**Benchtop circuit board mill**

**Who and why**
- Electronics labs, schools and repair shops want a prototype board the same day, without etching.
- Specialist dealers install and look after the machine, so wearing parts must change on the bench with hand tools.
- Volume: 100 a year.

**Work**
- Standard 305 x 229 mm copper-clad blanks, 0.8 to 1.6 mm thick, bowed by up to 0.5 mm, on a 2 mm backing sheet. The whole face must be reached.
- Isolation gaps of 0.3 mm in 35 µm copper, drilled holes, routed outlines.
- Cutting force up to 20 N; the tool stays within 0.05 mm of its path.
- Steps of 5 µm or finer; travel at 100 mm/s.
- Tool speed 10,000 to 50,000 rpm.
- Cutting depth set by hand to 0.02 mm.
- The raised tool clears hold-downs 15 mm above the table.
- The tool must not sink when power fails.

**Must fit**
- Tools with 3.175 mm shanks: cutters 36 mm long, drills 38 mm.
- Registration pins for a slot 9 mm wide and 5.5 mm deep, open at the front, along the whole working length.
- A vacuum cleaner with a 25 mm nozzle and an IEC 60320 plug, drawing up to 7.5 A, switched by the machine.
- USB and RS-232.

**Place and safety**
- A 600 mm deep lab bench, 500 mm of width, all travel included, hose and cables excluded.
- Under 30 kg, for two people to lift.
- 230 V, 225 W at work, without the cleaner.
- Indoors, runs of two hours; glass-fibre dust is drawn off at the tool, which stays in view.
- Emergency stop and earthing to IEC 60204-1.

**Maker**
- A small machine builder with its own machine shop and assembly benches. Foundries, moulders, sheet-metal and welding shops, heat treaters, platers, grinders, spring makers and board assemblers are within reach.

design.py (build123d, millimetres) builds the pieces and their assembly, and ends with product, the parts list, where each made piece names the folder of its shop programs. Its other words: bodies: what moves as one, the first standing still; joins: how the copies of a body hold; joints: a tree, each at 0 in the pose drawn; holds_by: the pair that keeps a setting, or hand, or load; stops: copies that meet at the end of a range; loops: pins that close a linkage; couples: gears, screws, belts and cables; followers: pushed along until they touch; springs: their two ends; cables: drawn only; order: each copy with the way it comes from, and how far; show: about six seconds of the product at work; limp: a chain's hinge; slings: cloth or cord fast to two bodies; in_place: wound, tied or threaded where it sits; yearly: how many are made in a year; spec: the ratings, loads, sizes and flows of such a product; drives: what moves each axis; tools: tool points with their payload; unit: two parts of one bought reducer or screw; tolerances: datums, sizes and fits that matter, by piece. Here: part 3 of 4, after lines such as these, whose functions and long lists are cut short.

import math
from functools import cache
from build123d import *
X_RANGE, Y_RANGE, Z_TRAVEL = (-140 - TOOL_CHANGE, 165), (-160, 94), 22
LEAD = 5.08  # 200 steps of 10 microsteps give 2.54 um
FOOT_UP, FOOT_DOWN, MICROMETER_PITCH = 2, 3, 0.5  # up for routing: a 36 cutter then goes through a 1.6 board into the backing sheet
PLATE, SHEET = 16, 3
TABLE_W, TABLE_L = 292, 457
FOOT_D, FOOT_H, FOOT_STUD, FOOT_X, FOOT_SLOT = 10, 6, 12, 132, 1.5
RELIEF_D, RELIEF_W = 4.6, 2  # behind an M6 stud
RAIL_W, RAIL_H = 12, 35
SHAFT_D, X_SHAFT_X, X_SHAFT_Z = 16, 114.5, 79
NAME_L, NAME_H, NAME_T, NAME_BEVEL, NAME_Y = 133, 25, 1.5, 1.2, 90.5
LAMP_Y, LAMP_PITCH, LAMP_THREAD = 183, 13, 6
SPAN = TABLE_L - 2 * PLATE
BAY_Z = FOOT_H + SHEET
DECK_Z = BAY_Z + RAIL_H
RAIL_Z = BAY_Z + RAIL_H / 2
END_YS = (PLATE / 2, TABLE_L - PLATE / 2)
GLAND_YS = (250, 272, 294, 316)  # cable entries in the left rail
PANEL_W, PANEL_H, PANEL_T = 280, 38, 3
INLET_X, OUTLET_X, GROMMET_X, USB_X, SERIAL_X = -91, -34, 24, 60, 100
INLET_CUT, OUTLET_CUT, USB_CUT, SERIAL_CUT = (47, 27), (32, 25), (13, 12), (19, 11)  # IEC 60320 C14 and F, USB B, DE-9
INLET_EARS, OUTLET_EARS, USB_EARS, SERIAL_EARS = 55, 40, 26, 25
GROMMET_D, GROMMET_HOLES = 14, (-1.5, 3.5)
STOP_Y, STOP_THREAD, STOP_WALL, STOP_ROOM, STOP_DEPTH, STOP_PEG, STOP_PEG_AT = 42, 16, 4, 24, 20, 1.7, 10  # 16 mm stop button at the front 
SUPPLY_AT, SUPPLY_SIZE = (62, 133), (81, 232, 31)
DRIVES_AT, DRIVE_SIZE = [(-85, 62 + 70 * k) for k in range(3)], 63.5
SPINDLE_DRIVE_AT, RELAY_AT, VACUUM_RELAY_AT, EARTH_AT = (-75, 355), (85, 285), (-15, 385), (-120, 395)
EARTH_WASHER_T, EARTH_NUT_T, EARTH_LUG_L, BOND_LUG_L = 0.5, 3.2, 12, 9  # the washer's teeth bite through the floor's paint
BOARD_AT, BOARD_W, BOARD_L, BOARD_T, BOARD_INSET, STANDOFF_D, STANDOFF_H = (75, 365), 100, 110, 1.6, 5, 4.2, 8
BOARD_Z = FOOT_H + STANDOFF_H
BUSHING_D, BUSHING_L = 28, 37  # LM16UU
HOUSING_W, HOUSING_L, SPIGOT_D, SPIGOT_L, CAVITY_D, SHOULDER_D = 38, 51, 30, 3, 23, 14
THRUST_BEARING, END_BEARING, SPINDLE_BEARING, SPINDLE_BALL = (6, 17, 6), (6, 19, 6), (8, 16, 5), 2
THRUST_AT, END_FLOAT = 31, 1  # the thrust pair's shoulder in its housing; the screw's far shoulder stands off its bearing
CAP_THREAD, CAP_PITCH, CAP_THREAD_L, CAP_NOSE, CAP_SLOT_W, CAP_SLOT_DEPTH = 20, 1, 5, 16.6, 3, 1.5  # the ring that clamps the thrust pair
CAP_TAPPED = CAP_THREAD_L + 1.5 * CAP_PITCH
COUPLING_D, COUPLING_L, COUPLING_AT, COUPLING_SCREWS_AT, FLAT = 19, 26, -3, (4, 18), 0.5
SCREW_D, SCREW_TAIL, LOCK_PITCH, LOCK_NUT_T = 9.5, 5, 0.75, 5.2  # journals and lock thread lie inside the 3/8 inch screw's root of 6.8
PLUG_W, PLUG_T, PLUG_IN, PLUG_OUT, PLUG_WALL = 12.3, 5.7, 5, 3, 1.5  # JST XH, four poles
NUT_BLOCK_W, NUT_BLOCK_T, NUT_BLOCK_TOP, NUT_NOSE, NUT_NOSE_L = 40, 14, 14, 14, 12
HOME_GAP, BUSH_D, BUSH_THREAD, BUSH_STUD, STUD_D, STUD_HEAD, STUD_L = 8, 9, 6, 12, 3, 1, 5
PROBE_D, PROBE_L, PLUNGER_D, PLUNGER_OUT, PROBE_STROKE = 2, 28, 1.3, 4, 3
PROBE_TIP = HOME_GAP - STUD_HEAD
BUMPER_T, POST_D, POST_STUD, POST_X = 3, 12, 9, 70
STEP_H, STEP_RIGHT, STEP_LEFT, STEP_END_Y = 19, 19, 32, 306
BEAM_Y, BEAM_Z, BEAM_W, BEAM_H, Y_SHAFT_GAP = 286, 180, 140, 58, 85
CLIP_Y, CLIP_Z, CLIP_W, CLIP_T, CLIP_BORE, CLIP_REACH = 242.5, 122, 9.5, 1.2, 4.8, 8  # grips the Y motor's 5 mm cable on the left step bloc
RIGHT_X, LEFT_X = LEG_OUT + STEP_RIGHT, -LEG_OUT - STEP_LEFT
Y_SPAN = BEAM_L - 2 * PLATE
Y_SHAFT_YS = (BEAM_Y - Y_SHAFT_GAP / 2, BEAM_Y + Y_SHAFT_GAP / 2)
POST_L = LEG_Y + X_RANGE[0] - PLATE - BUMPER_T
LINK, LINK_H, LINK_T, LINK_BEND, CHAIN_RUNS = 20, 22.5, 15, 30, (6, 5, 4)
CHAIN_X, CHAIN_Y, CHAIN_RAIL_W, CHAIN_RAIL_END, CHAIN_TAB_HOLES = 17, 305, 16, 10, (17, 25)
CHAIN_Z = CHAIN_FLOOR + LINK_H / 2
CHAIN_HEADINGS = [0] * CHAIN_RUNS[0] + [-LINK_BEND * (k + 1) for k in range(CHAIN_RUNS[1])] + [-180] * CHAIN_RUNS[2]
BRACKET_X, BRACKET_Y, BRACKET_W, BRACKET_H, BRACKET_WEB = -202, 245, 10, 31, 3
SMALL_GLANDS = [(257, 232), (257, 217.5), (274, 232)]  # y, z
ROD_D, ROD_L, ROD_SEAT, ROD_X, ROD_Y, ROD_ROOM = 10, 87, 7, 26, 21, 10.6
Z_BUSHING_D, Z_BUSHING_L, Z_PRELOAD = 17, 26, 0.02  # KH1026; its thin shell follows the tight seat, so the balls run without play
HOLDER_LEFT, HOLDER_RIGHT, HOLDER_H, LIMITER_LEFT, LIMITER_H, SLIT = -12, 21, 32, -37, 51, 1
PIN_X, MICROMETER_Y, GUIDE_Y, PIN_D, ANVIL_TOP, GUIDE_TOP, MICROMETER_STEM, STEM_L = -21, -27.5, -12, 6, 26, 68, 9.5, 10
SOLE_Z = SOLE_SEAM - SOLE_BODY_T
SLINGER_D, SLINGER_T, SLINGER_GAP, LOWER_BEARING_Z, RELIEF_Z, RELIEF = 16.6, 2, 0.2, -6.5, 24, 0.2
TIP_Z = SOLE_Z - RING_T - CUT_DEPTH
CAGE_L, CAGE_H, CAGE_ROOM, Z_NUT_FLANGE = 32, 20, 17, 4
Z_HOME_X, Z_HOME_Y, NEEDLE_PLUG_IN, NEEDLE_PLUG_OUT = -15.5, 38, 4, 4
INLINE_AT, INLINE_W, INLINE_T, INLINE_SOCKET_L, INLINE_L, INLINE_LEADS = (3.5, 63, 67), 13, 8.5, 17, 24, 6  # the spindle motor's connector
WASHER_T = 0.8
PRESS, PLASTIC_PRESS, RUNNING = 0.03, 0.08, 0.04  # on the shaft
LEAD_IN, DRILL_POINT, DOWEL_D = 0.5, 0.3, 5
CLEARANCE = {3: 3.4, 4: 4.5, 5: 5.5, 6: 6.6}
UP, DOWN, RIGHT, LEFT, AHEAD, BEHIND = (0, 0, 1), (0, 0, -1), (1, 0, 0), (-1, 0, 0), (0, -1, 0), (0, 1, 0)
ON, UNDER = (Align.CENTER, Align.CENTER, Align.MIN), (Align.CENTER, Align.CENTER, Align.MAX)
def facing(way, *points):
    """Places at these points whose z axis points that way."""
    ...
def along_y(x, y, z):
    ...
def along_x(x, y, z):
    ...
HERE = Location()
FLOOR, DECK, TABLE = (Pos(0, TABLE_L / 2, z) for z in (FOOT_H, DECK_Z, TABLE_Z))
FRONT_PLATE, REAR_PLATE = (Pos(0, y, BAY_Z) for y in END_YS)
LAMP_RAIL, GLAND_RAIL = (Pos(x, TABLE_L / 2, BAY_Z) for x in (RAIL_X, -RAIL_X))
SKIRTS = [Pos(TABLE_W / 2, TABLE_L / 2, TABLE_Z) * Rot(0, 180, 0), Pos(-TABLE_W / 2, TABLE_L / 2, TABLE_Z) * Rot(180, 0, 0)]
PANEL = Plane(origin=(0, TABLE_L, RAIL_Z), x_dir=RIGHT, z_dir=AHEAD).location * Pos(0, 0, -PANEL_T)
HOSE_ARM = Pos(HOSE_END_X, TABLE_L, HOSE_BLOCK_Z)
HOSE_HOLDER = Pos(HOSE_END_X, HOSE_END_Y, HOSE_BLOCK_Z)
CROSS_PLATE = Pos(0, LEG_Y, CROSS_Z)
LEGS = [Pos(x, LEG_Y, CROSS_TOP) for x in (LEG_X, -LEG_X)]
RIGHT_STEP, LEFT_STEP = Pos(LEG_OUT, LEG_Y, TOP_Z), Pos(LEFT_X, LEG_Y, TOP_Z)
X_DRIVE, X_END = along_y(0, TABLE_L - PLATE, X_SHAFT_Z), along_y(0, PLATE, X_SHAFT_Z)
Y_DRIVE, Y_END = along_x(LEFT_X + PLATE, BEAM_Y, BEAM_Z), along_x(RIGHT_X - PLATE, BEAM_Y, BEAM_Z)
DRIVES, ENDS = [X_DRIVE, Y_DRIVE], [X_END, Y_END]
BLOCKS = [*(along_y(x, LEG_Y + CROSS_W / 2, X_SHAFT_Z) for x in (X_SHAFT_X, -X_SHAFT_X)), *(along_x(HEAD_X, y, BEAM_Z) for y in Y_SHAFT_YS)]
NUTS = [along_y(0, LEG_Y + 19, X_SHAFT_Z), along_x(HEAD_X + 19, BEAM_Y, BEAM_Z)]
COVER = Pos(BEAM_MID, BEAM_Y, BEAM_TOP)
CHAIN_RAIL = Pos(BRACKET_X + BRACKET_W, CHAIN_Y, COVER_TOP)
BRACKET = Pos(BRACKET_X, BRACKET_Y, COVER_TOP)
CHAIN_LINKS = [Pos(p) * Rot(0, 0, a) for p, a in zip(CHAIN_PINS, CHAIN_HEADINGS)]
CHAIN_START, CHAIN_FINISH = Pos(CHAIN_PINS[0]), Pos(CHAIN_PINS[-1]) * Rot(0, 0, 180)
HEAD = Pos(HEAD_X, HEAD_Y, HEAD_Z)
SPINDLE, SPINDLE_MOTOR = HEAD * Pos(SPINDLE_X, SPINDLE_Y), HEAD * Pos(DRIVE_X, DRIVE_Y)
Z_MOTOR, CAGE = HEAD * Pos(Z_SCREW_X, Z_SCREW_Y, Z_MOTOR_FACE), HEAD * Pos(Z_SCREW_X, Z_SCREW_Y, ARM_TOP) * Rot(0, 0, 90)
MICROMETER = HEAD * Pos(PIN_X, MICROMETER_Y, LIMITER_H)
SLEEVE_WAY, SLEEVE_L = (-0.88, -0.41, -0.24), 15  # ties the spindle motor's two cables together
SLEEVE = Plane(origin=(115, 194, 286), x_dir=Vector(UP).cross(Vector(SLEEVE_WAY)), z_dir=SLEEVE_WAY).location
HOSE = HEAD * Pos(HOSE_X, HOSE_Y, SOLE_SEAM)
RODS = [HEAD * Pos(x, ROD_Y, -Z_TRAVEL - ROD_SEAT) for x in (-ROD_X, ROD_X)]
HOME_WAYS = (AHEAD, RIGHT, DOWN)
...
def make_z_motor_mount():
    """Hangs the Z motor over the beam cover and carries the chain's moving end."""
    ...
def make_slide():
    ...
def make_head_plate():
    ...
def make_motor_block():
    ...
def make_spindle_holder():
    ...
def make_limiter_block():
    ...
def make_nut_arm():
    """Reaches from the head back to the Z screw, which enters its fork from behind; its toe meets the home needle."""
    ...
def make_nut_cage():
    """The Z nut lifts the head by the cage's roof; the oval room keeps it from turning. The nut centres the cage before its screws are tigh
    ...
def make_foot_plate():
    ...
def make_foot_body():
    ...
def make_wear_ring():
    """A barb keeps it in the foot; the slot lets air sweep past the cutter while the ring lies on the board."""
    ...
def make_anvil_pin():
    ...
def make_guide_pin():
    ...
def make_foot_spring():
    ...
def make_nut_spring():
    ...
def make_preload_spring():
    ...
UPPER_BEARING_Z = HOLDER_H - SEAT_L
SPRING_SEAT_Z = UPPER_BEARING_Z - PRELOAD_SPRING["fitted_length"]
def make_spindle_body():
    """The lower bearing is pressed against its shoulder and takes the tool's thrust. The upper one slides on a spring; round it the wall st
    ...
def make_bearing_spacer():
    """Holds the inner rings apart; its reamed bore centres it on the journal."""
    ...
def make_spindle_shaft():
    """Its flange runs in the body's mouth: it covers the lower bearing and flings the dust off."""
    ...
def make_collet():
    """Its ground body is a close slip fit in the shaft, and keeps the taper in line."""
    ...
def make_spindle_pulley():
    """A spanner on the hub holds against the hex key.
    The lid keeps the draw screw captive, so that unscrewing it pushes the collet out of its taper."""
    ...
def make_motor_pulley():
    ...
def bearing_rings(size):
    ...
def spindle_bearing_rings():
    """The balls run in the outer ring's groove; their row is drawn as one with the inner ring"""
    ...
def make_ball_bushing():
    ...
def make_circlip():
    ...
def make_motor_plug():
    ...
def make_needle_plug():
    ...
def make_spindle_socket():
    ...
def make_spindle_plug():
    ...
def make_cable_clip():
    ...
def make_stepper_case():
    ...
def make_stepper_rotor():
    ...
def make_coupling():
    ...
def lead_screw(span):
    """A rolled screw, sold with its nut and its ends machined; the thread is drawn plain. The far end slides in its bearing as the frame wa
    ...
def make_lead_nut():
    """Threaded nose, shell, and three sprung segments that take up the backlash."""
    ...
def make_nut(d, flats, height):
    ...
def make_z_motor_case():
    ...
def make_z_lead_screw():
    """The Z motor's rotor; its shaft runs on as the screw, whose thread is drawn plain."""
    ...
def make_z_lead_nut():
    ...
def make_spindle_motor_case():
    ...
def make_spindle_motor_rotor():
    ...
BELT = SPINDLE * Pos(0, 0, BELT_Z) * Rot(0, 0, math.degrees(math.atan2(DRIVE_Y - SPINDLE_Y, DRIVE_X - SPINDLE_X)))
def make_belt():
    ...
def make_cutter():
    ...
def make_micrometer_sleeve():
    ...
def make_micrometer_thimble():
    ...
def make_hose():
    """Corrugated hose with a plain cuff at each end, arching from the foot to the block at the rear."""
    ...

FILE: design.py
def chain_cheeks(x0, x1, pin_x, outer):
    """A link's two side plates from x0 to x1, rounded about the pin at pin_x; inner ones carry the pins, outer ones the eyes."""
    h = LINK_H / 2
    z0, z1 = (h - 1.4, h) if outer else (h - CHAIN_CHEEK, h - 1.6)
    with BuildSketch() as cheek:
        with Locations(((x0 + x1) / 2, 0)):
            Rectangle(x1 - x0, LINK_T)
        with Locations((pin_x, 0)):
            Circle(LINK_T / 2)
            if outer:
                Circle(2.1, mode=Mode.SUBTRACT)
    for k in (1, -1):
        extrude(cheek.sketch.moved(Pos(0, 0, k * z0)), k * (z1 - z0), dir=UP)
        if not outer:
            with Locations((pin_x, 0, k * (z1 + h) / 2)):
                Cylinder(2, h - z1)


def chain_frame(x):
    """The middle of a link, with the bars that hold the cables in."""
    h, t = LINK_H / 2, LINK_T / 2
    slab(x - 2, x + 2, -t, t, -h, h)
    slab(x - 2, x + 2, 1.5 - t, t - 1.5, CHAIN_CHEEK - h, h - CHAIN_CHEEK, Mode.SUBTRACT)
    slab(x - 5, x + 7, t - 1.5, t, CHAIN_CHEEK - h, h - CHAIN_CHEEK)


def make_chain_link():
    with BuildPart() as link:
        chain_frame(LINK / 2)
        chain_cheeks(0, LINK / 2, 0, True)
        chain_cheeks(LINK / 2, LINK, LINK, False)
    return link.part


def chain_end(k):
    """A bracket at the fixed (-1) or moving (1) end."""
    with BuildPart() as end:
        chain_frame(k * LINK / 2)
        chain_cheeks(*sorted((0, k * LINK / 2)), 0, k > 0)
        slab(*sorted((k * LINK / 2, k * (CHAIN_TAB_HOLES[1] + 3.5))), -LINK_T / 2, LINK_T / 2, -LINK_H / 2, CHAIN_CHEEK - LINK_H / 2)
        with Locations(*((k * x, 0, CHAIN_CHEEK - LINK_H / 2) for x in CHAIN_TAB_HOLES)):
            plain(CLEARANCE[3], CHAIN_CHEEK)
    return end.part


def unit_holes(screws):
    with screws.seen(None, screws.grip):
        plain(screws.size, screws.reach + 1.5)


def terminals(count, pitch, height):
    """Screw heads of a terminal strip, along y about each current location."""
    with GridLocations(1, pitch, 1, count):
        with Locations((0, 0, height)):
            plain(0.65 * pitch, 1.5)


def make_power_supply():
    w, l, h = SUPPLY_SIZE
    with BuildPart() as supply:
        Box(w, l, h, align=ON)
        slab(-w / 2 + 2, w / 2 - 2, l / 2 - 14, l / 2, 18, h, Mode.SUBTRACT)
        with Locations(Pos(0, l / 2 - 7) * Rot(0, 0, 90)):
            terminals(7, 9.5, 18)
        with Locations((0, -10, h)):  # louvres
            with GridLocations(34, 10, 2, 16):
                Box(26, 4, 1, align=UNDER, mode=Mode.SUBTRACT)
        unit_holes(SUPPLY_SCREWS)
    return supply.part


def make_stepper_drive():
    half = DRIVE_SIZE / 2
    with BuildPart() as drive:
        Box(DRIVE_SIZE, DRIVE_SIZE, 5, align=ON)
        slab(-half, half - 12, -half, half, 5, 21)
        slab(half - 11, half, -30, 30, 5, 19)
        with Locations((half - 5.5, 0)):
            terminals(12, 5, 19)
        unit_holes(DRIVE_SCREWS)
    return drive.part


def make_spindle_drive():
    with BuildPart() as drive:
        Box(70, 46, 14, align=ON)
        with Locations((-5, 0, 14)):  # heat sink
            with GridLocations(1, 6, 1, 8):
                Box(58, 2, 9, align=ON)
        with Locations((30, -2)):
            terminals(7, 5, 14)
        unit_holes(SPINDLE_DRIVE_SCREWS)
    return drive.part


def make_power_relay():
    with BuildPart() as relay:
        Box(52, 27, 5, align=ON)
        Box(32, 27, 22, align=ON)
        unit_holes(RELAY_SCREWS)
    return relay.part


def make_vacuum_relay():
    with BuildPart() as relay:
        Box(44, 58, 22, align=ON)
        with Locations((0, 0, 22)):
            with GridLocations(27, 44, 2, 2):
                plain(8, 3)
        unit_holes(VACUUM_RELAY_SCREWS)
    return relay.part


def panel_socket(cut, ears, depth, mouth, pins=()):
    """A flanged socket; z = 0 is the panel's outer face and its body lies on +z."""
    with BuildPart() as socket:
        with BuildSketch():
            RectangleRounded(ears + 7, cut[1] + 4, 2)
            with Locations((-ears / 2, 0), (ears / 2, 0)):
                Circle(CLEARANCE[3] / 2, mode=Mode.SUBTRACT)
        extrude(amount=-SOCKET_FLANGE)
        with BuildSketch():
            RectangleRounded(*cut, 1)
        extrude(amount=depth)
        for x, y, w, h in mouth:
            with Locations((x, y, -SOCKET_FLANGE)):
                Box(w, h, 12, align=ON, mode=Mode.SUBTRACT)
        for x, y, w, h in pins:
            with Locations((x, y, 0)):
                Box(w, h, 11, align=ON)
    return socket.part


def make_mains_inlet():
    return panel_socket(INLET_CUT, INLET_EARS, 26, [(-10, 0, 24, 17), (14, 0, 14, 20)], [(-17, -2, 2, 4), (-10, 2, 2, 4), (-3, -2, 2, 4), (14, 0, 13, 19)])


def make_vacuum_outlet():
    return panel_socket(OUTLET_CUT, OUTLET_EARS, 22, [(-7, -2, 2.5, 5), (0, 2, 2.5, 5), (7, -2, 2.5, 5)])


def make_usb_socket():
    return panel_socket(USB_CUT, USB_EARS, 20, [(0, 0, 8.5, 7.8)], [(0, 0, 5.6, 3.2)])


def make_serial_socket():
    return panel_socket(SERIAL_CUT, SERIAL_EARS, 14, [(2.77 * k, 1.42, 1, 1) for k in range(-2, 3)] + [(2.77 * (k + 0.5), -1.42, 1, 1) for k in range(-2, 2)])


def make_stop_button():
    """Its contacts lie in the barrel, which passes through the panel hole."""
    with BuildPart() as button:
        turned((0, -STOP_DEPTH), (15, -STOP_DEPTH), (15, -RAIL_W), (STOP_THREAD, -RAIL_W), (STOP_THREAD, 0), (23, 0), (23, 5), (14, 5), (14, 11), (30, 11), (30, 16), (22, 20), (0, 21))
        with Locations((STOP_PEG_AT, 0)):
            Cylinder(STOP_PEG / 2, 2, align=UNDER)
    return button.part


def make_stop_nut():
    with BuildPart() as nut:
        turned((STOP_THREAD, 0), (20, 0), (20, 4), (STOP_THREAD, 4))
        with Locations((0, 0, 4)):  # slots for the ring wrench
            Box(20, 3, 1.5, align=UNDER, mode=Mode.SUBTRACT)
    return nut.part


def make_lamp():
    with BuildPart() as lamp:
        turned((0, -14), (4, -14), (4, -10), (LAMP_THREAD, -10), (LAMP_THREAD, 0), (7.5, 0), (7, 1.5), (4.5, 1.5), (3, 0.6), (0, 0.6))
        with Locations((0, 0, 0.9)):
            Sphere(1.5)
    return lamp.part


def make_gland():
    with BuildPart() as gland:
        turned((6.6, -8), (12, -8), (12, 5.5), (16.7, 5.5), (16.7, 16), (15.9, 17), (12, 22), (6.6, 22))
        hexagon(15, 0, 3.5)
        with Locations((0, 0, 4)):
            plain(6.6, 5)
    return gland.part


def make_small_gland():
    with BuildPart() as gland:
        turned((0, -7), (8, -7), (8, 3), (12, 3), (12, 9), (10.5, 12), (7.5, 14), (0, 14))
        hexagon(11, 0, 3)
        with Locations((0, 0, 14)):
            plain(5.3, 21)
    return gland.part


def make_grommet():
    with BuildPart() as grommet:
        turned((0, -6), (11, -6), (12, -1.5), (18, -1.5), (18, 0), (GROMMET_D, 0), (GROMMET_D, PANEL_T), (18, PANEL_T), (18, PANEL_T + 1.5), (0, PANEL_T + 1.5))
        for x, d in zip(GROMMET_HOLES, (5, 2)):
            with Locations((x, 0, PANEL_T + 1.5)):
                plain(d, PANEL_T + 7.5)
    return grommet.part


def make_needle():
    """The barrel of a spring probe, with its press ring."""
    tail, mouth, barrel, ring, bore = PROBE_TIP - PROBE_L, PROBE_TIP - PLUNGER_OUT, PROBE_D + 0.04, PROBE_D + PLASTIC_PRESS, PLUNGER_D + 0.06
    with BuildPart() as needle:
        turned((0, tail), (barrel, tail), (barrel, -9), (ring, -8.5), (ring, -7.5), (barrel, -7), (barrel, mouth), (bore, mouth), (bore, -PROBE_STROKE), (0, -PROBE_STROKE))
    return needle.part


def make_needle_tip():
    with BuildPart() as tip:
        turned((0, 0), (PLUNGER_D, 0), (PLUNGER_D, PROBE_TIP - 0.6), (0.5, PROBE_TIP), (0, PROBE_TIP))
    return tip.part

def make_spring_pin():
    with BuildPart() as pin:
        d = DOWEL_D + PRESS
        turned((3, 0), (d - 0.6, 0), (d, 1), (d, LONG_DOWEL_L - 1), (d - 0.6, LONG_DOWEL_L), (3, LONG_DOWEL_L))
        slab(0, d, -0.3, 0.3, 0, LONG_DOWEL_L, Mode.SUBTRACT)
    return pin.part


def make_rod():
    with BuildPart() as rod:
        Cylinder(ROD_D / 2, ROD_L, align=ON)
        chamfer(rod.edges().filter_by(GeomType.CIRCLE), 0.8)
        unit_holes(ROD_SCREWS)
    return rod.part


def make_bumper():
    with BuildPart() as bumper:
        Cylinder(5, BUMPER_T, align=UNDER)
    return bumper.part


def make_sleeve():
    with BuildPart() as sleeve:
        with BuildSketch():
            SlotOverall(9, 5, rotation=90)
            SlotOverall(8, 4, rotation=90, mode=Mode.SUBTRACT)
        extrude(amount=SLEEVE_L)
    return sleeve.part


def make_ring_terminal(size, length):
    with BuildPart() as lug:
        Cylinder(size, WASHER_T, align=UNDER)
        slab(-1.8, 1.8, 0, length, -WASHER_T, 0)
        slab(-1.8, 1.8, length - 4.5, length, 0, 2.5)
        plain(size + 0.2, WASHER_T)
    return lug.part


if __name__ == "__main__":
    FLIP = Rot(180, 0, 0)
    thrust_inner, thrust_outer = bearing_rings(THRUST_BEARING)
    end_inner, end_outer = bearing_rings(END_BEARING)
    spindle_inner, spindle_outer = spindle_bearing_rings()
    thrust_places = [drive * Pos(0, 0, THRUST_AT + k * THRUST_BEARING[2]) for drive in DRIVES for k in (0, 1)]
    spindle_places = [SPINDLE * Pos(0, 0, z) for z in (LOWER_BEARING_Z, UPPER_BEARING_Z)]
    motor_places = [drive * Pos(0, 0, -PLATE) for drive in DRIVES]

    def each(piece, places):
        return [place * piece for place in places]

    assembly = Compound(children=[
        FLOOR * make_floor(),  # Floor-1
        DECK * make_deck(),  # Deck-1
        TABLE * make_table(),  # Table-1
        FRONT_PLATE * make_front_plate(),  # Front plate-1
        REAR_PLATE * make_rear_plate(),  # Rear plate-1
        LAMP_RAIL * make_lamp_rail(),  # Lamp rail-1
        GLAND_RAIL * make_gland_rail(),  # Gland rail-1
        *each(make_skirt(), SKIRTS),  # Skirt
        *each(make_foot(), [foot * FLIP for foot in FEET]),  # Foot
        along_x(TABLE_W / 2, NAME_Y, RAIL_Z) * make_nameplate(),  # Nameplate-1
        *each(make_lamp(), LAMPS),  # Lamp
        *each(make_gland(), GLANDS),  # Gland
        PANEL * make_connector_panel(),  # Connector panel-1
        PANEL * Pos(INLET_X, 0) * make_mains_inlet(),  # Mains inlet-1
        PANEL * Pos(OUTLET_X, 0) * make_vacuum_outlet(),  # Vacuum outlet-1
        PANEL * Pos(USB_X, 0) * make_usb_socket(),  # USB socket-1
        PANEL * Pos(SERIAL_X, 0) * make_serial_socket(),  # Serial socket-1
        PANEL * Pos(GROMMET_X, 0) * make_grommet(),  # Grommet-1
        STOP_BUTTON * make_stop_button(),  # Stop button-1
        STOP_BUTTON * Pos(0, 0, -STOP_WALL) * FLIP * make_stop_nut(),  # Stop button nut-1
        SUPPLY * make_power_supply(),  # Power supply-1
        *each(make_stepper_drive(), STEPPER_DRIVES),  # Stepper drive
        SPINDLE_DRIVE * make_spindle_drive(),  # Spindle drive-1
        RELAY * make_power_relay(),  # Power relay-1
        VACUUM_RELAY * make_vacuum_relay(),  # Vacuum relay-1
        Pos(*BOARD_AT, BOARD_Z) * make_controller_board(),  # Controller board-1
        *each(tube(3, STANDOFF_D, 0, STANDOFF_H), STANDOFFS),  # Standoff
        EARTH_STUD * tube(4.3, 8, 0, EARTH_WASHER_T),  # Earth washer-1
        *each(make_nut(4, 7, EARTH_NUT_T), [EARTH_STUD * Pos(0, 0, EARTH_WASHER_T), EARTH_LUGS[1]]),  # Earth nut
        *each(make_ring_terminal(4, EARTH_LUG_L), EARTH_LUGS),  # Earth terminal
        HOSE_ARM * make_hose_arm(),  # Hose arm-1
        HOSE_HOLDER * make_hose_block(),  # Hose block-1
        HOSE * make_hose(),  # Hose-1
        *each(make_stop_post(), POSTS),  # Stop post
        *each(make_x_shaft(), [along_y(x, TABLE_L, X_SHAFT_Z) for x in (X_SHAFT_X, -X_SHAFT_X)]),  # X shaft
        *each(make_y_shaft(), [along_x(LEFT_X, y, BEAM_Z) for y in Y_SHAFT_YS]),  # Y shaft
        *each(make_bushing_block(), BLOCKS),  # Bushing block
        *each(make_ball_bushing(), [block * turn for block in BLOCKS for turn in (HERE, FLIP)]),  # Ball bushing
        *each(make_circlip(), [block * turn * Pos(0, 0, BUSHING_L) for block in BLOCKS for turn in (HERE, FLIP)]),  # Circlip
        *each(make_nut_block(), NUTS),  # Nut block
        *each(make_lead_nut(), NUTS),  # Lead nut
        X_DRIVE * lead_screw(SPAN),  # X lead screw-1
        Y_DRIVE * lead_screw(Y_SPAN),  # Y lead screw-1
        *each(make_bearing_housing(), DRIVES),  # Bearing housing
        *each(make_bearing_cap(), DRIVES),  # Bearing cap
        *each(thrust_inner, thrust_places),  # Thrust bearing inner ring
        *each(thrust_outer, thrust_places),  # Thrust bearing outer ring
        *each(end_inner, ENDS),  # End bearing inner ring
        *each(end_outer, ENDS),  # End bearing outer ring
        *each(make_nut(THRUST_BEARING[0], 10, LOCK_NUT_T), [drive * Pos(0, 0, THRUST_AT - LOCK_NUT_T) for drive in DRIVES]),  # Lock nut
        *each(make_coupling(), DRIVES),  # Coupling
        *each(make_stepper_case(), motor_places),  # Stepper case
        *each(make_stepper_rotor(), motor_places),  # Stepper rotor
        *each(make_motor_plug(), MOTOR_PLUGS),  # Motor plug
        *each(make_contact_bush(), HOMES),  # Contact bush
        *each(make_needle(), HOMES),  # Home needle
        *each(make_needle_tip(), HOMES),  # Needle tip
        *each(make_needle_plug(), NEEDLE_PLUGS),  # Needle plug
        *each(make_contact_stud(), STUDS),  # Contact stud
        CROSS_PLATE * make_cross_plate(),  # Cross plate-1
        *each(make_leg(), LEGS),  # Leg
        RIGHT_STEP * make_right_step_block(),  # Right step block-1
        LEFT_STEP * make_left_step_block(),  # Left step block-1
        CLIP * make_cable_clip(),  # Cable clip-1
        Y_END * make_right_upright(),  # Right upright-1
        Y_DRIVE * make_left_upright(),  # Left upright-1
        *each(make_bumper(), [*BUMPERS, *(post * Pos(0, 0, POST_L) * FLIP for post in POSTS)]),  # Bumper
        COVER * make_beam_cover(),  # Beam cover-1
        CHAIN_RAIL * make_chain_rail(),  # Chain rail-1
        BRACKET * make_gland_bracket(),  # Gland bracket-1
        *each(make_small_gland(), BRACKET_GLANDS),  # Small gland
        *each(make_nut(8, 11, 3.5), [gland * Pos(0, 0, -BRACKET_WEB) * FLIP for gland in BRACKET_GLANDS]),  # Gland nut
        CHAIN_START * chain_end(-1),  # Chain fixed end-1
        *each(make_chain_link(), CHAIN_LINKS),  # Chain link
        CHAIN_FINISH * chain_end(1),  # Chain moving end-1
        HEAD * make_carriage_plate(),  # Carriage plate-1
        HEAD * make_back_plate(),  # Back plate-1
        *each(make_rod(), RODS),  # Z rod
        HEAD * make_z_motor_mount(),  # Z motor mount-1
        Z_MOTOR * make_z_motor_case(),  # Z motor case-1
        Z_MOTOR * make_z_lead_screw(),  # Z lead screw-1
        CAGE * Pos(0, 0, CAGE_ROOM) * make_z_lead_nut(),  # Z lead nut-1
        CAGE * make_nut_spring(),  # Nut spring-1
        CAGE * make_nut_cage(),  # Nut cage-1
        HEAD * make_nut_arm(),  # Nut arm-1
        HEAD * make_slide(),  # Slide-1
        *each(tube(ROD_D, Z_BUSHING_D, 0, Z_BUSHING_L), [HEAD * Pos(x, ROD_Y, z) for x, z in ((-ROD_X, Z_BUSHING_L), (-ROD_X, 0), (ROD_X, 0))]),  # Z bushing
        HEAD * make_head_plate(),  # Head plate-1
        HEAD * make_motor_block(),  # Motor block-1
        HEAD * make_spindle_holder(),  # Spindle holder-1
        HEAD * make_limiter_block(),  # Limiter block-1
        SPINDLE_MOTOR * make_spindle_motor_case(),  # Spindle motor case-1
        SPINDLE_MOTOR * make_spindle_motor_rotor(),  # Spindle motor rotor-1
        SPINDLE_MOTOR * make_motor_pulley(),  # Motor pulley-1
        BELT * make_belt(),  # Belt-1
        SPINDLE * make_spindle_body(),  # Spindle body-1
        SPINDLE * make_spindle_shaft(),  # Spindle shaft-1
        *each(spindle_inner, spindle_places),  # Spindle bearing inner ring
        *each(spindle_outer, spindle_places),  # Spindle bearing outer ring
        SPINDLE * make_bearing_spacer(),  # Bearing spacer-1
        SPINDLE * Pos(0, 0, SPRING_SEAT_Z) * make_preload_spring(),  # Preload spring-1
        SPINDLE * make_spindle_pulley(),  # Spindle pulley-1
        SPINDLE * make_collet(),  # Collet-1
        SPINDLE * Pos(0, 0, TIP_Z) * make_cutter(),  # Cutter-1
        MICROMETER * make_micrometer_sleeve(),  # Micrometer sleeve-1
        MICROMETER * make_micrometer_thimble(),  # Micrometer thimble-1
        HEAD * make_foot_plate(),  # Foot plate-1
        HEAD * make_foot_body(),  # Foot body-1
        SPINDLE * Pos(0, 0, SOLE_Z) * make_wear_ring(),  # Wear ring-1
        HEAD * Pos(PIN_X, MICROMETER_Y) * make_anvil_pin(),  # Anvil pin-1
        HEAD * Pos(PIN_X, GUIDE_Y) * make_guide_pin(),  # Guide pin-1
        HEAD * Pos(PIN_X, GUIDE_Y, LIMITER_H) * make_foot_spring(),  # Foot spring-1
        HEAD * Pos(PIN_X, GUIDE_Y, GUIDE_TOP) * tube(3.2, 9, 0, WASHER_T),  # Spring washer-1
        *each(make_ring_terminal(3, BOND_LUG_L), BOND_LUGS),  # Ring terminal
        SLEEVE * make_sleeve(),  # Cable sleeve-1
        INLINE * make_spindle_socket(),  # Spindle socket-1
        INLINE * make_spindle_plug(),  # Spindle plug-1
        *each(make_dowel(DOWEL_L), [spot * Pos(0, 0, -DOWEL_L / 2) for spot in DOWELS]),  # Dowel
        *each(make_spring_pin(), [spot * Pos(0, 0, -STEP_H) for spot in UPRIGHT_DOWELS]),  # Upright dowel
        *each(make_dowel(HOLDER_DOWEL_L), [spot * Pos(0, 0, -HOLDER_DOWEL_END) for spot in HOLDER_DOWELS]),  # Holder dowel
        *TABLE_SCREWS.copies(),  # Table screw
        *SKIRT_SCREWS.copies(),  # Skirt screw
        *FLOOR_SCREWS.copies(),  # Floor screw
        *DECK_SCREWS.copies(),  # Deck screw
        *SUPPLY_SCREWS.copies(),  # Supply screw
        *DRIVE_SCREWS.copies(),  # Drive screw
        *SPINDLE_DRIVE_SCREWS.copies(),  # Spindle drive screw
        *RELAY_SCREWS.copies(),  # Power relay screw
        *VACUUM_RELAY_SCREWS.copies(),  # Vacuum relay screw
        *EARTH_SCREW.copies(),  # Earth screw
        *BOARD_SCREWS.copies(),  # Board screw
        *PANEL_SCREWS.copies(),  # Panel screw
        *SOCKET_SCREWS.copies(),  # Socket screw
        *HOSE_ARM_SCREWS.copies(),  # Hose arm screw
        *HOSE_BLOCK_SCREWS.copies(),  # Hose block screw
        *SHAFT_SCREWS[0].copies(),  # X shaft set screw
        *SHAFT_SCREWS[1].copies(),  # Y shaft set screw
        *BLOCK_SCREWS.copies(),  # Block screw
        *NUT_BLOCK_SCREWS.copies(),  # Nut block screw
        *HOUSING_SCREWS.copies(),  # Housing screw
        *MOTOR_SCREWS.copies(),  # Motor screw
        *COUPLING_SCREWS.copies(),  # Coupling set screw
        *LEG_SCREWS.copies(),  # Leg screw
        *RIGHT_STEP_SCREWS.copies(),  # Right step screw
        *LEFT_STEP_SCREWS.copies(),  # Left step screw
        *UPRIGHT_SCREWS.copies(),  # Upright screw
        *COVER_SCREWS.copies(),  # Cover screw
        *CHAIN_RAIL_SCREWS.copies(),  # Chain rail screw
        *BRACKET_SCREWS.copies(),  # Bracket screw
        *CHAIN_SCREWS.copies(),  # Chain screw
        *BACK_PLATE_SCREWS.copies(),  # Back plate screw
        *MOUNT_SCREWS.copies(),  # Mount screw
        *Z_MOTOR_SCREWS.copies(),  # Z motor screw
        *ARM_SCREWS.copies(),  # Arm screw
        *CAGE_SCREWS.copies(),  # Cage screw
        *HEAD_PLATE_SCREWS.copies(),  # Head plate screw
        *HOLDER_SCREWS.copies(),  # Holder screw
        *LIMITER_SCREWS.copies(),  # Limiter screw
        *MOTOR_BLOCK_SCREWS.copies(),  # Motor block screw
        *HOLDER_CLAMP_SCREW.copies(),  # Spindle clamp screw
        *MOTOR_CLAMP_SCREW.copies(),  # Motor clamp screw
        *SOLE_SCREWS.copies(),  # Foot body screw
        *MICROMETER_SCREW.copies(),  # Micrometer set screw
        *HOSE_SCREW.copies(),  # Hose set screw
        *ROD_SCREWS.copies(),  # Z rod screw
        *SPINDLE_PULLEY_SCREWS.copies(),  # Spindle pulley set screw
        *MOTOR_PULLEY_SCREWS.copies(),  # Motor pulley set screw
        *DRAW_SCREW.copies(),  # Draw screw
        *SPRING_SCREW.copies(),  # Spring screw
        *BOND_SCREWS.copies(),  # Bonding screw
        *NUT_SET_SCREWS.copies(),  # Nut set screw
        *CUFF_SCREW.copies(),  # Cuff set screw
        *CLIP_SCREW.copies(),  # Clip screw
    ])


# ================================================================== wiring
# Plugs on the controller board: x, y from its middle
PLUGS = {"X drive": (-43, -37), "Y drive": (-43, -23), "Z drive": (-43, -9), "spindle drive": (-43, 5), "gantry homes": (-43, 19), "vacuum relay": (-43, 33),
         "supply": (-24, -48), "power relay": (2, -48), "lamps": (24, -48), "X home": (-32, 48), "USB": (-14, 48), "stop button": (7, 48), "serial": (25, 48)}
LANE = DECK_Z - 6  # cables cross the bay at this height


def bent(body, radius, *corners):
    """Points of a cable along straight runs, with bends of this radius."""
    p = [Vector(c) for c in corners]
    ways = [(b - a).normalized() for a, b in zip(p, p[1:])]
    points = [(p[0], ways[0])]
    for corner, a, b in zip(p[1:], ways, ways[1:]):
        back = radius * math.tan(math.radians(a.get_angle(b)) / 2)
        points += [(corner - a * back, a), (corner + b * back, b)]
    points.append((p[-1], ways[-1]))
    return [stop(body, q, way) for k, (q, way) in enumerate(points) if k in (0, len(points) - 1) or min((q - points[k - 1][0]).length, (q - p[-1]).length) > 1.5]


def curved(body, first, last, *points):
    """Points of a cable that hangs freely, setting out along first and arriving along last."""
    p = [Vector(c) for c in points]
    ways = [first, *((c - b).normalized() + (b - a).normalized() for a, b, c in zip(p, p[1:], p[2:])), last]
    return [stop(body, q, way) for q, way in zip(p, ways)]


def stop(body, where, way):
    return [body, [round(v, 2) for v in where], [round(v, 3) for v in Vector(way).normalized()]]


def cable(d, finish, *parts):
    return {"d": d, "finish": finish, "through": [p for part in parts for p in part]}


def lead(d, finish, *corners):
    return cable(d, finish, bent("base", 3.5 * d, *corners))


def plug(name, dx=0):
    """Up from a plug on the board to the cable lane."""
    x, y = (a + b for a, b in zip(BOARD_AT, PLUGS[name]))
    return (x + dx, y, BOARD_Z + BOARD_T), (x + dx, y, LANE)


def drive_end(k, dy):
    return DRIVES_AT[k][0] + DRIVE_SIZE / 2, DRIVES_AT[k][1] + dy, BAY_Z + 13


def to_drive(k, dy, lane_x):
    x, y, z = drive_end(k, dy)
    return (lane_x, y + 50, LANE), (lane_x, y + 22, z), (lane_x, y, z), (x, y, z)


def through_gland(k):
    return (-TABLE_W / 2 + RAIL_W + 22, GLAND_YS[k], RAIL_Z), (-TABLE_W / 2 - 24, GLAND_YS[k], RAIL_Z)


def up_to_beam(k, gland, *hanging):
    """The loop from a gland in the base to one in the bracket on the beam; it sags to the bench, with slack for the whole of X."""
    y, z = SMALL_GLANDS[gland]
    slack = [stop("base", (-210, GLAND_YS[k], RAIL_Z - 6), (-1, 0, -0.3)), stop("base", (hanging[0][0] + 35, (GLAND_YS[k] + hanging[0][1]) / 2, 10), LEFT)]
    return [*slack, *curved("gantry", UP, RIGHT, *hanging, (BRACKET_X - 15, y, z))]


def along_chain(gland, turn_x, dz):
    """From a gland in the bracket along the rail and through the chain."""
    y, z = SMALL_GLANDS[gland]
    high = CHAIN_Z + dz
    return [*bent("gantry", 16, (BRACKET_X + 8, y, z), (turn_x, y, z), (turn_x, CHAIN_Y + 2, high), (CHAIN_X - 40, CHAIN_Y, high + 1.5)),
            stop("gantry", point(CHAIN_START, -LINK / 2, 0, dz), RIGHT),
            *(stop(f"link {k + 1}", point(link, LINK / 2, 0, dz), Vector(point(link, 1)) - link.position) for k, link in enumerate(CHAIN_LINKS)),
            stop("carriage", point(CHAIN_FINISH, LINK / 2, 0, dz), LEFT)]


SUPPLY_END = SUPPLY_AT[1] + SUPPLY_SIZE[1] / 2
INLET_END, OUTLET_END, PANEL_FACE = TABLE_L + PANEL_T - 26, TABLE_L + PANEL_T - 22, TABLE_L + PANEL_T
SPINDLE_DRIVE_END = SPINDLE_DRIVE_AT[0] + 35
X_MOTOR_LEAD, Y_MOTOR_LEAD, Z_MOTOR_LEAD = (point(socket, z=PLUG_OUT) for socket in MOTOR_PLUGS)
CLIP_ENDS = [point(CLIP, CLIP_REACH, k * CLIP_W / 2, CLIP_BORE / 2 + CLIP_T) for k in (1, -1)]
INLINE_IN, INLINE_OUT = ([point(INLINE, k * INLINE_LEADS / 2, 0, z) for k in (-1, 1)] for z in (0, INLINE_L))
STOP_TAGS = -TABLE_W / 2 + STOP_DEPTH
X_MOTOR_LANE, X_HOME_LANE = (GROMMET_X + x for x in GROMMET_HOLES)

NEEDLE_TAILS = [point(tail, z=-NEEDLE_PLUG_OUT) for tail in NEEDLE_PLUGS]
BLACK, GREEN, GREY, RED, EARTH = "black rubber", "#14503a plastic", "grey plastic", "red plastic", "#7ab317 plastic"


def names(piece, first=1, last=None):
    return [f"{piece}-{k}" for k in range(first, (last or first) + 1)]


def one(*pieces):
    return [f"{piece}-1" for piece in pieces]


def put(copies, way=None, travel=None):
    return {"put": copies, "from": list(way), "travel": travel} if way else {"put": copies}


def opposite(way):
    return tuple(-v for v in way)


SCREWS = {
    "Table screw": TABLE_SCREWS, "Skirt screw": SKIRT_SCREWS, "Floor screw": FLOOR_SCREWS, "Deck screw": DECK_SCREWS, "Supply screw": SUPPLY_SCREWS,
    "Drive screw": DRIVE_SCREWS, "Spindle drive screw": SPINDLE_DRIVE_SCREWS, "Power relay screw": RELAY_SCREWS, "Vacuum relay screw": VACUUM_RELAY_SCREWS,
    "Earth screw": EARTH_SCREW, "Board screw": BOARD_SCREWS, "Panel screw": PANEL_SCREWS, "Socket screw": SOCKET_SCREWS, "Hose arm screw": HOSE_ARM_SCREWS,
    "Hose block screw": HOSE_BLOCK_SCREWS, "X shaft set screw": SHAFT_SCREWS[0], "Y shaft set screw": SHAFT_SCREWS[1], "Block screw": BLOCK_SCREWS,
    "Nut block screw": NUT_BLOCK_SCREWS, "Housing screw": HOUSING_SCREWS, "Motor screw": MOTOR_SCREWS, "Coupling set screw": COUPLING_SCREWS,
    "Leg screw": LEG_SCREWS, "Right step screw": RIGHT_STEP_SCREWS, "Left step screw": LEFT_STEP_SCREWS, "Upright screw": UPRIGHT_SCREWS,
    "Cover screw": COVER_SCREWS, "Chain rail screw": CHAIN_RAIL_SCREWS, "Bracket screw": BRACKET_SCREWS, "Chain screw": CHAIN_SCREWS,
    "Back plate screw": BACK_PLATE_SCREWS, "Mount screw": MOUNT_SCREWS, "Z motor screw": Z_MOTOR_SCREWS, "Arm screw": ARM_SCREWS, "Cage screw": CAGE_SCREWS,
    "Head plate screw": HEAD_PLATE_SCREWS, "Holder screw": HOLDER_SCREWS, "Limiter screw": LIMITER_SCREWS, "Motor block screw": MOTOR_BLOCK_SCREWS,
    "Spindle clamp screw": HOLDER_CLAMP_SCREW, "Motor clamp screw": MOTOR_CLAMP_SCREW, "Foot body screw": SOLE_SCREWS, "Micrometer set screw": MICROMETER_SCREW,
    "Hose set screw": HOSE_SCREW, "Z rod screw": ROD_SCREWS, "Spindle pulley set screw": SPINDLE_PULLEY_SCREWS,
    "Motor pulley set screw": MOTOR_PULLEY_SCREWS, "Draw screw": DRAW_SCREW, "Spring screw": SPRING_SCREW, "Bonding screw": BOND_SCREWS,
    "Nut set screw": NUT_SET_SCREWS, "Cuff set screw": CUFF_SCREW, "Clip screw": CLIP_SCREW}


def every(*pieces):
    return [copy for piece in pieces for copy in names(piece, 1, len(SCREWS[piece].spots))]


def drive_in(piece, first=1, last=None):
    """A step that drives these screws of a pattern, or all of them."""
    screws = SCREWS[piece]
    spot = screws.spots[first - 1]
    return put(names(piece, first, last or len(screws.spots)), [round(v) for v in Vector(point(spot, z=1)) - spot.position], screws.length + screws.sink + 2)


def made(name, finish="aluminium", material="aluminium 6061-T6", **more):
    return {name: {"folder": name.lower().replace(" ", "_"), "material": material, "finish": finish, **more}}


def bought(name, what, finish, grams=None, **more):
    return {name: {"bought": what, "finish": finish, **({"grams": grams} if grams else {}), **more}}


def guide_steps(axis, out):
    """Builds the two bushing blocks of an axis (0: X, 1: Y); out is the way along its shafts from the motor."""
    steps = []
    for block in (2 * axis + 1, 2 * axis + 2):
        near, far = 2 * block - 1, 2 * block
        steps += [{"group": f"block {block}", "steps": [
            put(names("Bushing block", block)), put(names("Ball bushing", far), opposite(out), BUSHING_L + 6), put(names("Circlip", far), opposite(out), 10),
            put(names("Ball bushing", near), out, BUSHING_L + 6), put(names("Circlip", near), out, 10)]}]
    return steps


def block_steps(axis):
    return [put([f"@block {2 * axis + 1}"], UP, 20), put([f"@block {2 * axis + 2}"], UP, 20), drive_in("Block screw", 8 * axis + 1, 8 * axis + 8),
            put(names("Nut block", axis + 1), UP, 50), drive_in("Nut block screw", 2 * axis + 1, 2 * axis + 2)]


def bearing(kind, k):
    return names(f"{kind} bearing inner ring", k) + names(f"{kind} bearing outer ring", k)


def housing_steps(axis, out):
    k = axis + 1
    return [put(names("Bearing housing", k), out, 10), drive_in("Housing screw", 4 * k - 3, 4 * k), put(bearing("Thrust", 2 * k - 1), out, 28),
            put(bearing("Thrust", 2 * k), out, 20), put(names("Bearing cap", k), out, 10)]


def motor_steps(axis, out, screw, span):
    k, back = axis + 1, opposite(out)
    return [put([screw, f"Lead nut-{k}"], out, span + 40), drive_in("Nut set screw", k, k), put(names("Lock nut", k), back, 55), put(names("Coupling", k), back, 50),
            drive_in("Coupling set screw", 2 * k, 2 * k), put(names("Stepper case", k) + names("Stepper rotor", k), back, 30),
            drive_in("Motor screw", 4 * k - 3, 4 * k), drive_in("Coupling set screw", 2 * k - 1, 2 * k - 1), put(names("Motor plug", k), DOWN, 8)]


def needle_steps(k):
    back = opposite(HOME_WAYS[k - 1])
    return [put([f"Home needle-{k}", f"Needle tip-{k}"], back, PROBE_L), put(names("Needle plug", k), back, 6)]


def home_steps(k):
    return [put(names("Contact bush", k), HOME_WAYS[k - 1], BUSH_STUD + 2), *needle_steps(k)]


def dowelled(piece, dowels, way):
    """Presses dowels into a piece on the bench."""
    return {"group": piece.lower(), "steps": [put(one(piece)), put(dowels, way, 10)]}


def screw_body(k, screw):
    return [screw, *names("Thrust bearing inner ring", 2 * k - 1, 2 * k), f"End bearing inner ring-{k}", f"Lock nut-{k}", f"Coupling-{k}",
            *names("Coupling set screw", 2 * k - 1, 2 * k), f"Stepper rotor-{k}"]


def slider(k):
    """What rides on the shafts of axis k."""
    return [*names("Bushing block", 2 * k - 1, 2 * k), *names("Ball bushing", 4 * k - 3, 4 * k), *names("Circlip", 4 * k - 3, 4 * k), *names("Block screw", 8 * k - 7, 8 * k),
            f"Nut block-{k}", f"Lead nut-{k}", *names("Nut block screw", 2 * k - 1, 2 * k), f"Nut set screw-{k}", f"Contact stud-{k}"]


BLACK_AL, SHEET_AL, STAINLESS, ACETAL = "#23272a paint", "aluminium 5052-H32", "stainless steel 303", "acetal (POM)"
LEAD_SCREW_SET = "lead screw set 3/8 inch, 5.08 mm lead, stainless, with acetal anti-backlash nut"
STEPPER = "stepper motor NEMA 23 x 51, two-phase bipolar, 2.8 A, 0.9 N m, with socket"
Z_STEPPER = "stepper motor NEMA 17 x 28 with integral 1/4 inch lead screw of 5.08 mm lead and acetal nut, two-phase bipolar, 1.2 A, 0.2 N m, detent 12 N mm, with socket"
BRUSHLESS = "brushless DC motor 36 x 68, 36 V 130 W, 35000 rpm"
THRUST_PAIR = "angular contact ball bearing 706 C, 6 x 17 x 6, sealed, of a back-to-back pair with light preload"
HYBRID = "hybrid ceramic ball bearing 688 ZZ, 8 x 16 x 5, ABEC 7, C3, shielded, PEEK cage, high-speed grease, 75000 rpm"
CONNECTOR = "in-line connector Micro-Fit 3.0, 8 poles, keyed and latched, 8.5 A"
PROBE = "gold-plated contact probe 2 x 28 with sprung tip, 3 mm stroke"
CHAIN = "cable chain 16 x 10 inside, pitch 20, bend radius 38, with end brackets"
MICROMETER_HEAD = "micrometer head 0-13 mm, 9.5 stem, with friction nut"
LOCK_THREAD = [thread(HERE, THRUST_BEARING[0], LOCK_PITCH, COUPLING_AT + COUPLING_L + 0.5, THRUST_AT + 1, True)]
SCREW_RATIO = -360 / LEAD
LINKS = range(1, len(CHAIN_LINKS) + 1)
TURNS = [b - a for a, b in zip([0, *CHAIN_HEADINGS], CHAIN_HEADINGS)]


TOOLPATH = [(-35, -40, 0, 0.35), (-70, -80, 0, 0.35), (-105, -120, 0, 0.35), (-105, -120, -Z_TRAVEL, 0.45), (-105, -80, -Z_TRAVEL, 0.35), (-105, -40, -Z_TRAVEL, 0.35),
            (-65, 0, -Z_TRAVEL, 0.4), (-65, 40, -Z_TRAVEL, 0.35), (-65, 80, -Z_TRAVEL, 0.35), (95, 80, -Z_TRAVEL, 1.3), (95, 80, 0, 0.45), (48, 40, 0, 0.45), (0, 0, 0, 0.45)]


def show(*toolpath):
    """The chain's bend rolls on by one link for two pitches of Y; its first link and one in the bend take up the rest."""
    steps = []
    for k, (x, y, z, seconds) in enumerate(toolpath):
        first = CHAIN_RUNS[0] + 1 + round(y / (2 * LINK))
        chain = {f"link {n}": -LINK_BEND * (first <= n <= first + CHAIN_RUNS[1]) - TURNS[n - 1] for n in LINKS if n not in (1, 9)}
        steps.append({"move": {"X": x, "Y": y, "Z": z, "spindle": 720 * (k + 1), **chain}, "seconds": seconds, "steady": True})
    return steps


def bush_thread(place, k, depth):
    return [thread(place.inverse() * HOMES[k], BUSH_THREAD, 1, 0, -depth)]


def foot_threads(place, y):
    return [thread(place.inverse() * foot, 6, 1, SHEET, FOOT_STUD + 2) for foot in FEET if foot.position.Y == y]


product = {
    "name": "Accurate circuit board mill",
    "yearly": 100,
    "pieces": {
        **{name: piece for n in ("Table", "Bushing block", "Nut block", "Leg", "Right step block", "Left step block", "Right upright",
                                 "Chain rail", "Gland bracket", "Carriage plate", "Z motor mount", "Nut cage", "Nut arm", "Slide", "Head plate",
                                 "Motor block", "Spindle holder", "Limiter block", "Foot plate", "Foot body", "Motor pulley", "Spindle pulley") for name, piece in made(n).items()},
        **{name: piece for n in ("Lamp rail", "Gland rail", "Cross plate", "Hose arm", "Hose block") for name, piece in made(n, BLACK_AL).items()},
        **{name: piece for n in ("Floor", "Deck", "Connector panel", "Beam cover") for name, piece in made(n, BLACK_AL, SHEET_AL).items()},
        **made("Front plate", BLACK_AL, threads=foot_threads(FRONT_PLATE, END_YS[0]) + [thread(FRONT_PLATE.inverse() * post, 6, 1, 0, -POST_STUD - 2) for post in POSTS]),
        **made("Rear plate", BLACK_AL, threads=foot_threads(REAR_PLATE, END_YS[1]) + bush_thread(REAR_PLATE, 0, PLATE)),
        **made("Left upright", threads=bush_thread(Y_DRIVE, 1, PLATE)),
        **made("Back plate", threads=bush_thread(HEAD, 2, BUSH_STUD)),
        **made("Bearing housing", threads=[thread(HERE, CAP_THREAD, CAP_PITCH, HOUSING_L, HOUSING_L - CAP_TAPPED)]),
        **made("Bearing cap", threads=[thread(HERE, CAP_THREAD, CAP_PITCH, HOUSING_L, HOUSING_L - CAP_THREAD_L, True)]),
        **made("Skirt", BLACK_AL, "aluminium 6063-T6"),
        **made("Nameplate", "black plastic", "acrylic"),
        **made("Foot", "stainless steel", STAINLESS, threads=[thread(HERE, 6, 1, -RELIEF_W, -FOOT_STUD, True)]),
        **made("Stop post", threads=[thread(HERE, 6, 1, -RELIEF_W, -POST_STUD, True)]),
        **made("X shaft", "steel", "hardened shaft steel"),
        **made("Y shaft", "steel", "hardened shaft steel"),
        **made("Contact bush", "white plastic", ACETAL, threads=[thread(HERE, BUSH_THREAD, 1, -RELIEF_W, -BUSH_STUD, True)]),
        **made("Contact stud", "gold", "brass C360"),
        **made("Wear ring", "white plastic", ACETAL),
        **made("Anvil pin", "stainless steel", "stainless steel 420"),
        **made("Guide pin", "stainless steel", STAINLESS),
        **made("Foot spring", "stainless steel", "stainless steel 304"),
        **made("Nut spring", "steel", "spring steel"),
        **made("Preload spring", "steel", "spring steel"),
        **made("Spindle body", "stainless steel", STAINLESS),
        **made("Bearing spacer", "stainless steel", STAINLESS),
        **made("Spindle shaft", "stainless steel", "stainless steel 420"),
        **made("Collet", "steel", "tool steel O1"),
        **made("Controller board", "green plastic", "FR4"),
        **{name: {"bought": screws.bought, "finish": "stainless steel"} for name, screws in SCREWS.items()},
        "Dowel": {"bought": f"ISO2338 {DOWEL_D}x{DOWEL_L}"},
        "Holder dowel": {"bought": f"ISO2338 {DOWEL_D}x{HOLDER_DOWEL_L}"},
        **bought("Upright dowel", f"slotted roll pin ISO 8752, {DOWEL_D} x {LONG_DOWEL_L}", "steel", 2.6),
        "Standoff": {"bought": f"STANDOFF M3x{STANDOFF_H}"},
        "Earth nut": {"bought": "ISO4032 M4"},
        "Lock nut": {"bought": f"ISO4032 M{THRUST_BEARING[0]}x{LOCK_PITCH}"},
        "Gland": {"bought": "GLAND M12", "finish": "light grey plastic"},
        "Bumper": {"bought": f"FOOT 10x{BUMPER_T}"},
        **{f"End bearing {ring} ring": {"bought": "BEARING 626"} for ring in ("inner", "outer")},
        **bought("Spindle bearing inner ring", HYBRID, "steel", 1.2),
        **bought("Spindle bearing outer ring", HYBRID, "steel", 2.3),
        **bought("Thrust bearing inner ring", THRUST_PAIR, "steel", 2),
        **bought("Thrust bearing outer ring", THRUST_PAIR, "steel", 4),
        **bought("Ball bushing", "linear ball bushing LM16UU", "steel", 69),
        **bought("Z bushing", "compact linear ball bushing KH1026, sealed", "steel", 15),
        **bought("Circlip", "circlip DIN 472 28x1.2", "blackened steel", 2, material="spring steel", flexible=True),
        **bought("Z rod", "hardened and ground guide rod 10 h5 x 87, one end tapped M4", "chrome", 53, threads=ROD_SCREWS.threads()),
        **bought("X lead screw", LEAD_SCREW_SET, "stainless steel", 200, threads=LOCK_THREAD),
        **bought("Y lead screw", LEAD_SCREW_SET, "stainless steel", 165, threads=LOCK_THREAD),
        **bought("Lead nut", LEAD_SCREW_SET, "black plastic", 9, material=ACETAL, threads=[thread(HERE, NUT_NOSE, 1, 0, -NUT_NOSE_L, True)]),
        **bought("Z lead screw", Z_STEPPER, "stainless steel", 63),
        **bought("Z lead nut", Z_STEPPER, "white plastic", 2, material=ACETAL),
        **bought("Coupling", "beam coupling 19 x 26, bores 6.35 and 5", "aluminium", 16,
                 threads=[thread(spot, 4, 0.7, COUPLING_D / 2, SCREW_TAIL / 2 - FLAT) for spot in facing(BEHIND, *((0, 0, z) for z in COUPLING_SCREWS_AT))]),
        **bought("Stepper case", STEPPER, "black paint", 460),
        **bought("Stepper rotor", STEPPER, "steel", 190),
        **bought("Z motor case", Z_STEPPER, "black paint", 130, threads=Z_MOTOR_SCREWS.threads()),
        **bought("Motor plug", "keyed plug JST XH, 4 poles, 3 A", "white plastic", 0.5, material="PA6"),
        **bought("Needle plug", "insulated push-on contact for a 2 mm pin", "black plastic", 0.2, material="PA6"),
        **bought("Spindle socket", CONNECTOR, "black plastic", 2, material="PA6"),
        **bought("Spindle plug", CONNECTOR, "black plastic", 2, material="PA6"),
        **bought("Cable clip", "nylon P-clip, cable clamp for a 5 mm cable, M3", "black plastic", 0.5, material="PA6"),
        **bought("Spindle motor case", BRUSHLESS, "blackened steel", 220),
        **bought("Spindle motor rotor", BRUSHLESS, "steel", 70),
        # Stretched from 98 to 112, the belt pulls 12 N a strand once settled. At 60000 rpm its own mass takes 7.3; in the wedge grooves the rest carries 9 N,
        # against 2.6 rated and 5 peak. It is a wearing part without a tensioner: with its clamp slackened the motor lifts, and a new belt slips under the pulley.
        **bought("Belt", "endless round belt 2 x 98, polyurethane 95 Shore A", "black rubber", 0.4, material="rubber"),
        **bought("Cutter", "carbide engraving cutter 60 degrees, 3.175 x 36", "steel"),
        **bought("Micrometer sleeve", MICROMETER_HEAD, "chrome", 18, threads=[thread(HERE, 5, MICROMETER_PITCH, 29, 18)]),
        **bought("Micrometer thimble", MICROMETER_HEAD, "stainless steel", 24, threads=[thread(HERE, 5, MICROMETER_PITCH, 33, 15, True)]),
        **bought("Spring washer", "wide washer ISO 7093 M3", "stainless steel", 0.4),
        **bought("Ring terminal", "ring terminal M3", "brass", 0.5),
        **bought("Earth washer", "serrated lock washer DIN 6798 A M4", "zinc steel", 0.2),
        **bought("Earth terminal", "ring terminal M4", "brass", 0.7),
        **bought("Cable sleeve", "heat-shrink sleeve 9 x 15", "#4d5a55 rubber", 0.2, material="rubber"),
        **bought("Home needle", PROBE, "gold", 0.5),
        **bought("Needle tip", PROBE, "gold", 0.1),
        **bought("Hose", "corrugated vacuum hose 19 x 25 with cuffs", "#8f9496 plastic", 150, material="TPE", tube=25),
        **bought("Chain link", CHAIN, "black plastic", 2.6, material="PA6-GF30"),
        **bought("Chain fixed end", CHAIN, "black plastic", 3, material="PA6-GF30"),
        **bought("Chain moving end", CHAIN, "black plastic", 3, material="PA6-GF30"),
        **bought("Small gland", "nylon cable gland M8", "white plastic", 2, material="PA6", threads=[thread(HERE, 8, 1.25, 0, -7, True)]),
        **bought("Gland nut", "nylon lock nut M8", "white plastic", 0.4, material="PA6", threads=[thread(HERE, 8, 1.25, 0, 3.5)]),
        **bought("Grommet", "strain-relief grommet that grips a 5 and a 2 mm cable, 14 hole, 3 mm sheet", "black rubber", 2, material="rubber"),
        **bought("Lamp", "panel indicator LED 5 V 10 mA in a chrome bezel, M6", "chrome", 3, threads=[thread(HERE, LAMP_THREAD, 0.5, 0, -10, True)]),
        **bought("Stop button", "latching emergency stop button for a 16.2 hole in a panel up to 4.5, normally closed, 250 V 3 A", "red plastic", 15,
                 threads=[thread(HERE, STOP_THREAD, 1, 0, -RAIL_W, True)]),
        **bought("Stop button nut", "ring nut M16 x 1", "black plastic", 1, material="PA6", threads=[thread(HERE, STOP_THREAD, 1, 0, 4)]),
        **bought("Mains inlet", "mains inlet IEC C14 with switch and 10 A time-lag fuse, 250 V", "black plastic", 35),
        **bought("Vacuum outlet", "mains outlet IEC 60320 F, 250 V 10 A", "black plastic", 15),
        **bought("USB socket", "panel socket USB B", "black plastic", 10),
        **bought("Serial socket", "panel socket DE-9, RS232", "steel", 10),
        **bought("Power supply", "enclosed power supply 100-240 V in, 36 V 13.9 A 500 W out, cooled through its base", "aluminium", 900, threads=SUPPLY_SCREWS.threads()),
        **bought("Stepper drive", "stepper drive, ten microsteps, 18-80 V 7 A, with plug-in terminals", "black paint", 100, threads=DRIVE_SCREWS.threads()),
        **bought("Spindle drive", "brushless motor drive 36 V 8 A, with plug-in terminals", "aluminium", 110, threads=SPINDLE_DRIVE_SCREWS.threads()),
        **bought("Power relay", "power relay, 5 V coil, contact 48 V DC 20 A", "black plastic", 35, threads=RELAY_SCREWS.threads()),
        **bought("Vacuum relay", "solid-state relay, 3-32 V in, 250 V 10 A", "black plastic", 90, threads=VACUUM_RELAY_SCREWS.threads()),
    },
    "bodies": {
        "base": one("Floor", "Table"),
        "X screw": screw_body(1, "X lead screw-1"),
        "gantry": [*slider(1), *one("Cross plate", "Right step block", "Left step block", "Right upright", "Left upright", "Beam cover", "Chain rail", "Gland bracket", "Chain fixed end"),
                   *names("Leg", 1, 2), *names("Y shaft", 1, 2), *names("Bumper", 1, 2), *names("Small gland", 1, 3), *names("Gland nut", 1, 3), *names("Dowel", 3, 4),
                   *names("Dowel", 6, 9), *one("Cable clip", "Clip screw"), "Motor plug-2", "Needle plug-2", "Ring terminal-3", "Bonding screw-3",
                   *names("Upright dowel", 1, 2), "Bearing housing-2", "Bearing cap-2", *names("Thrust bearing outer ring", 3, 4), "End bearing outer ring-2", "Stepper case-2",
                   "Contact bush-2", "Home needle-2", *names("Housing screw", 5, 8), *names("Motor screw", 5, 8), *names("Chain screw", 1, 2),
                   *every("Y shaft set screw", "Leg screw", "Right step screw", "Left step screw", "Upright screw", "Cover screw", "Chain rail screw", "Bracket screw")],
        "Y screw": screw_body(2, "Y lead screw-1"),
        "carriage": [*slider(2), *one("Carriage plate", "Back plate", "Z motor mount", "Z motor case", "Chain moving end"), *names("Z rod", 1, 2), "Contact bush-3", "Home needle-3",
                     "Ring terminal-2", "Bonding screw-2", "Motor plug-3", "Needle plug-3", *one("Spindle socket", "Spindle plug"), *names("Dowel", 10, 11),
                     *names("Chain screw", 3, 4), *every("Back plate screw", "Mount screw", "Z motor screw", "Z rod screw")],
        "Z screw": one("Z lead screw"),
        # The Z nut floats in its cage: once the foot has landed it goes on by up to 4 against its spring, and the foot presses with 23 to 26 N
        "head": [*one("Slide", "Head plate", "Motor block", "Spindle holder", "Limiter block", "Spindle motor case", "Belt", "Spindle body", "Micrometer sleeve",
                      "Nut arm", "Nut cage", "Nut spring", "Z lead nut", "Foot spring", "Preload spring", "Ring terminal", "Bonding screw", "Cable sleeve"),
                 *names("Z bushing", 1, 3), *names("Spindle bearing outer ring", 1, 2), "Contact stud-3", "Dowel-5", *names("Dowel", 12, 15), *names("Holder dowel", 1, 2),
                 *every("Arm screw", "Cage screw", "Head plate screw", "Holder screw", "Limiter screw", "Motor block screw", "Spindle clamp screw", "Motor clamp screw",
                        "Micrometer set screw")],
        "spindle": [*one("Spindle shaft", "Bearing spacer", "Spindle pulley", "Collet", "Cutter"), *names("Spindle bearing inner ring", 1, 2), *every("Spindle pulley set screw", "Draw screw")],
        "spindle rotor": one("Spindle motor rotor", "Motor pulley") + every("Motor pulley set screw"),
        "thimble": one("Micrometer thimble"),
        "foot": [*one("Foot plate", "Foot body", "Wear ring", "Anvil pin", "Guide pin", "Spring washer", "Hose"), *every("Foot body screw", "Hose set screw", "Spring screw")],
        **{f"{axis} needle": names("Needle tip", k + 1) for k, axis in enumerate("XYZ")},
        **{f"link {k}": names("Chain link", k) for k in LINKS},
    },
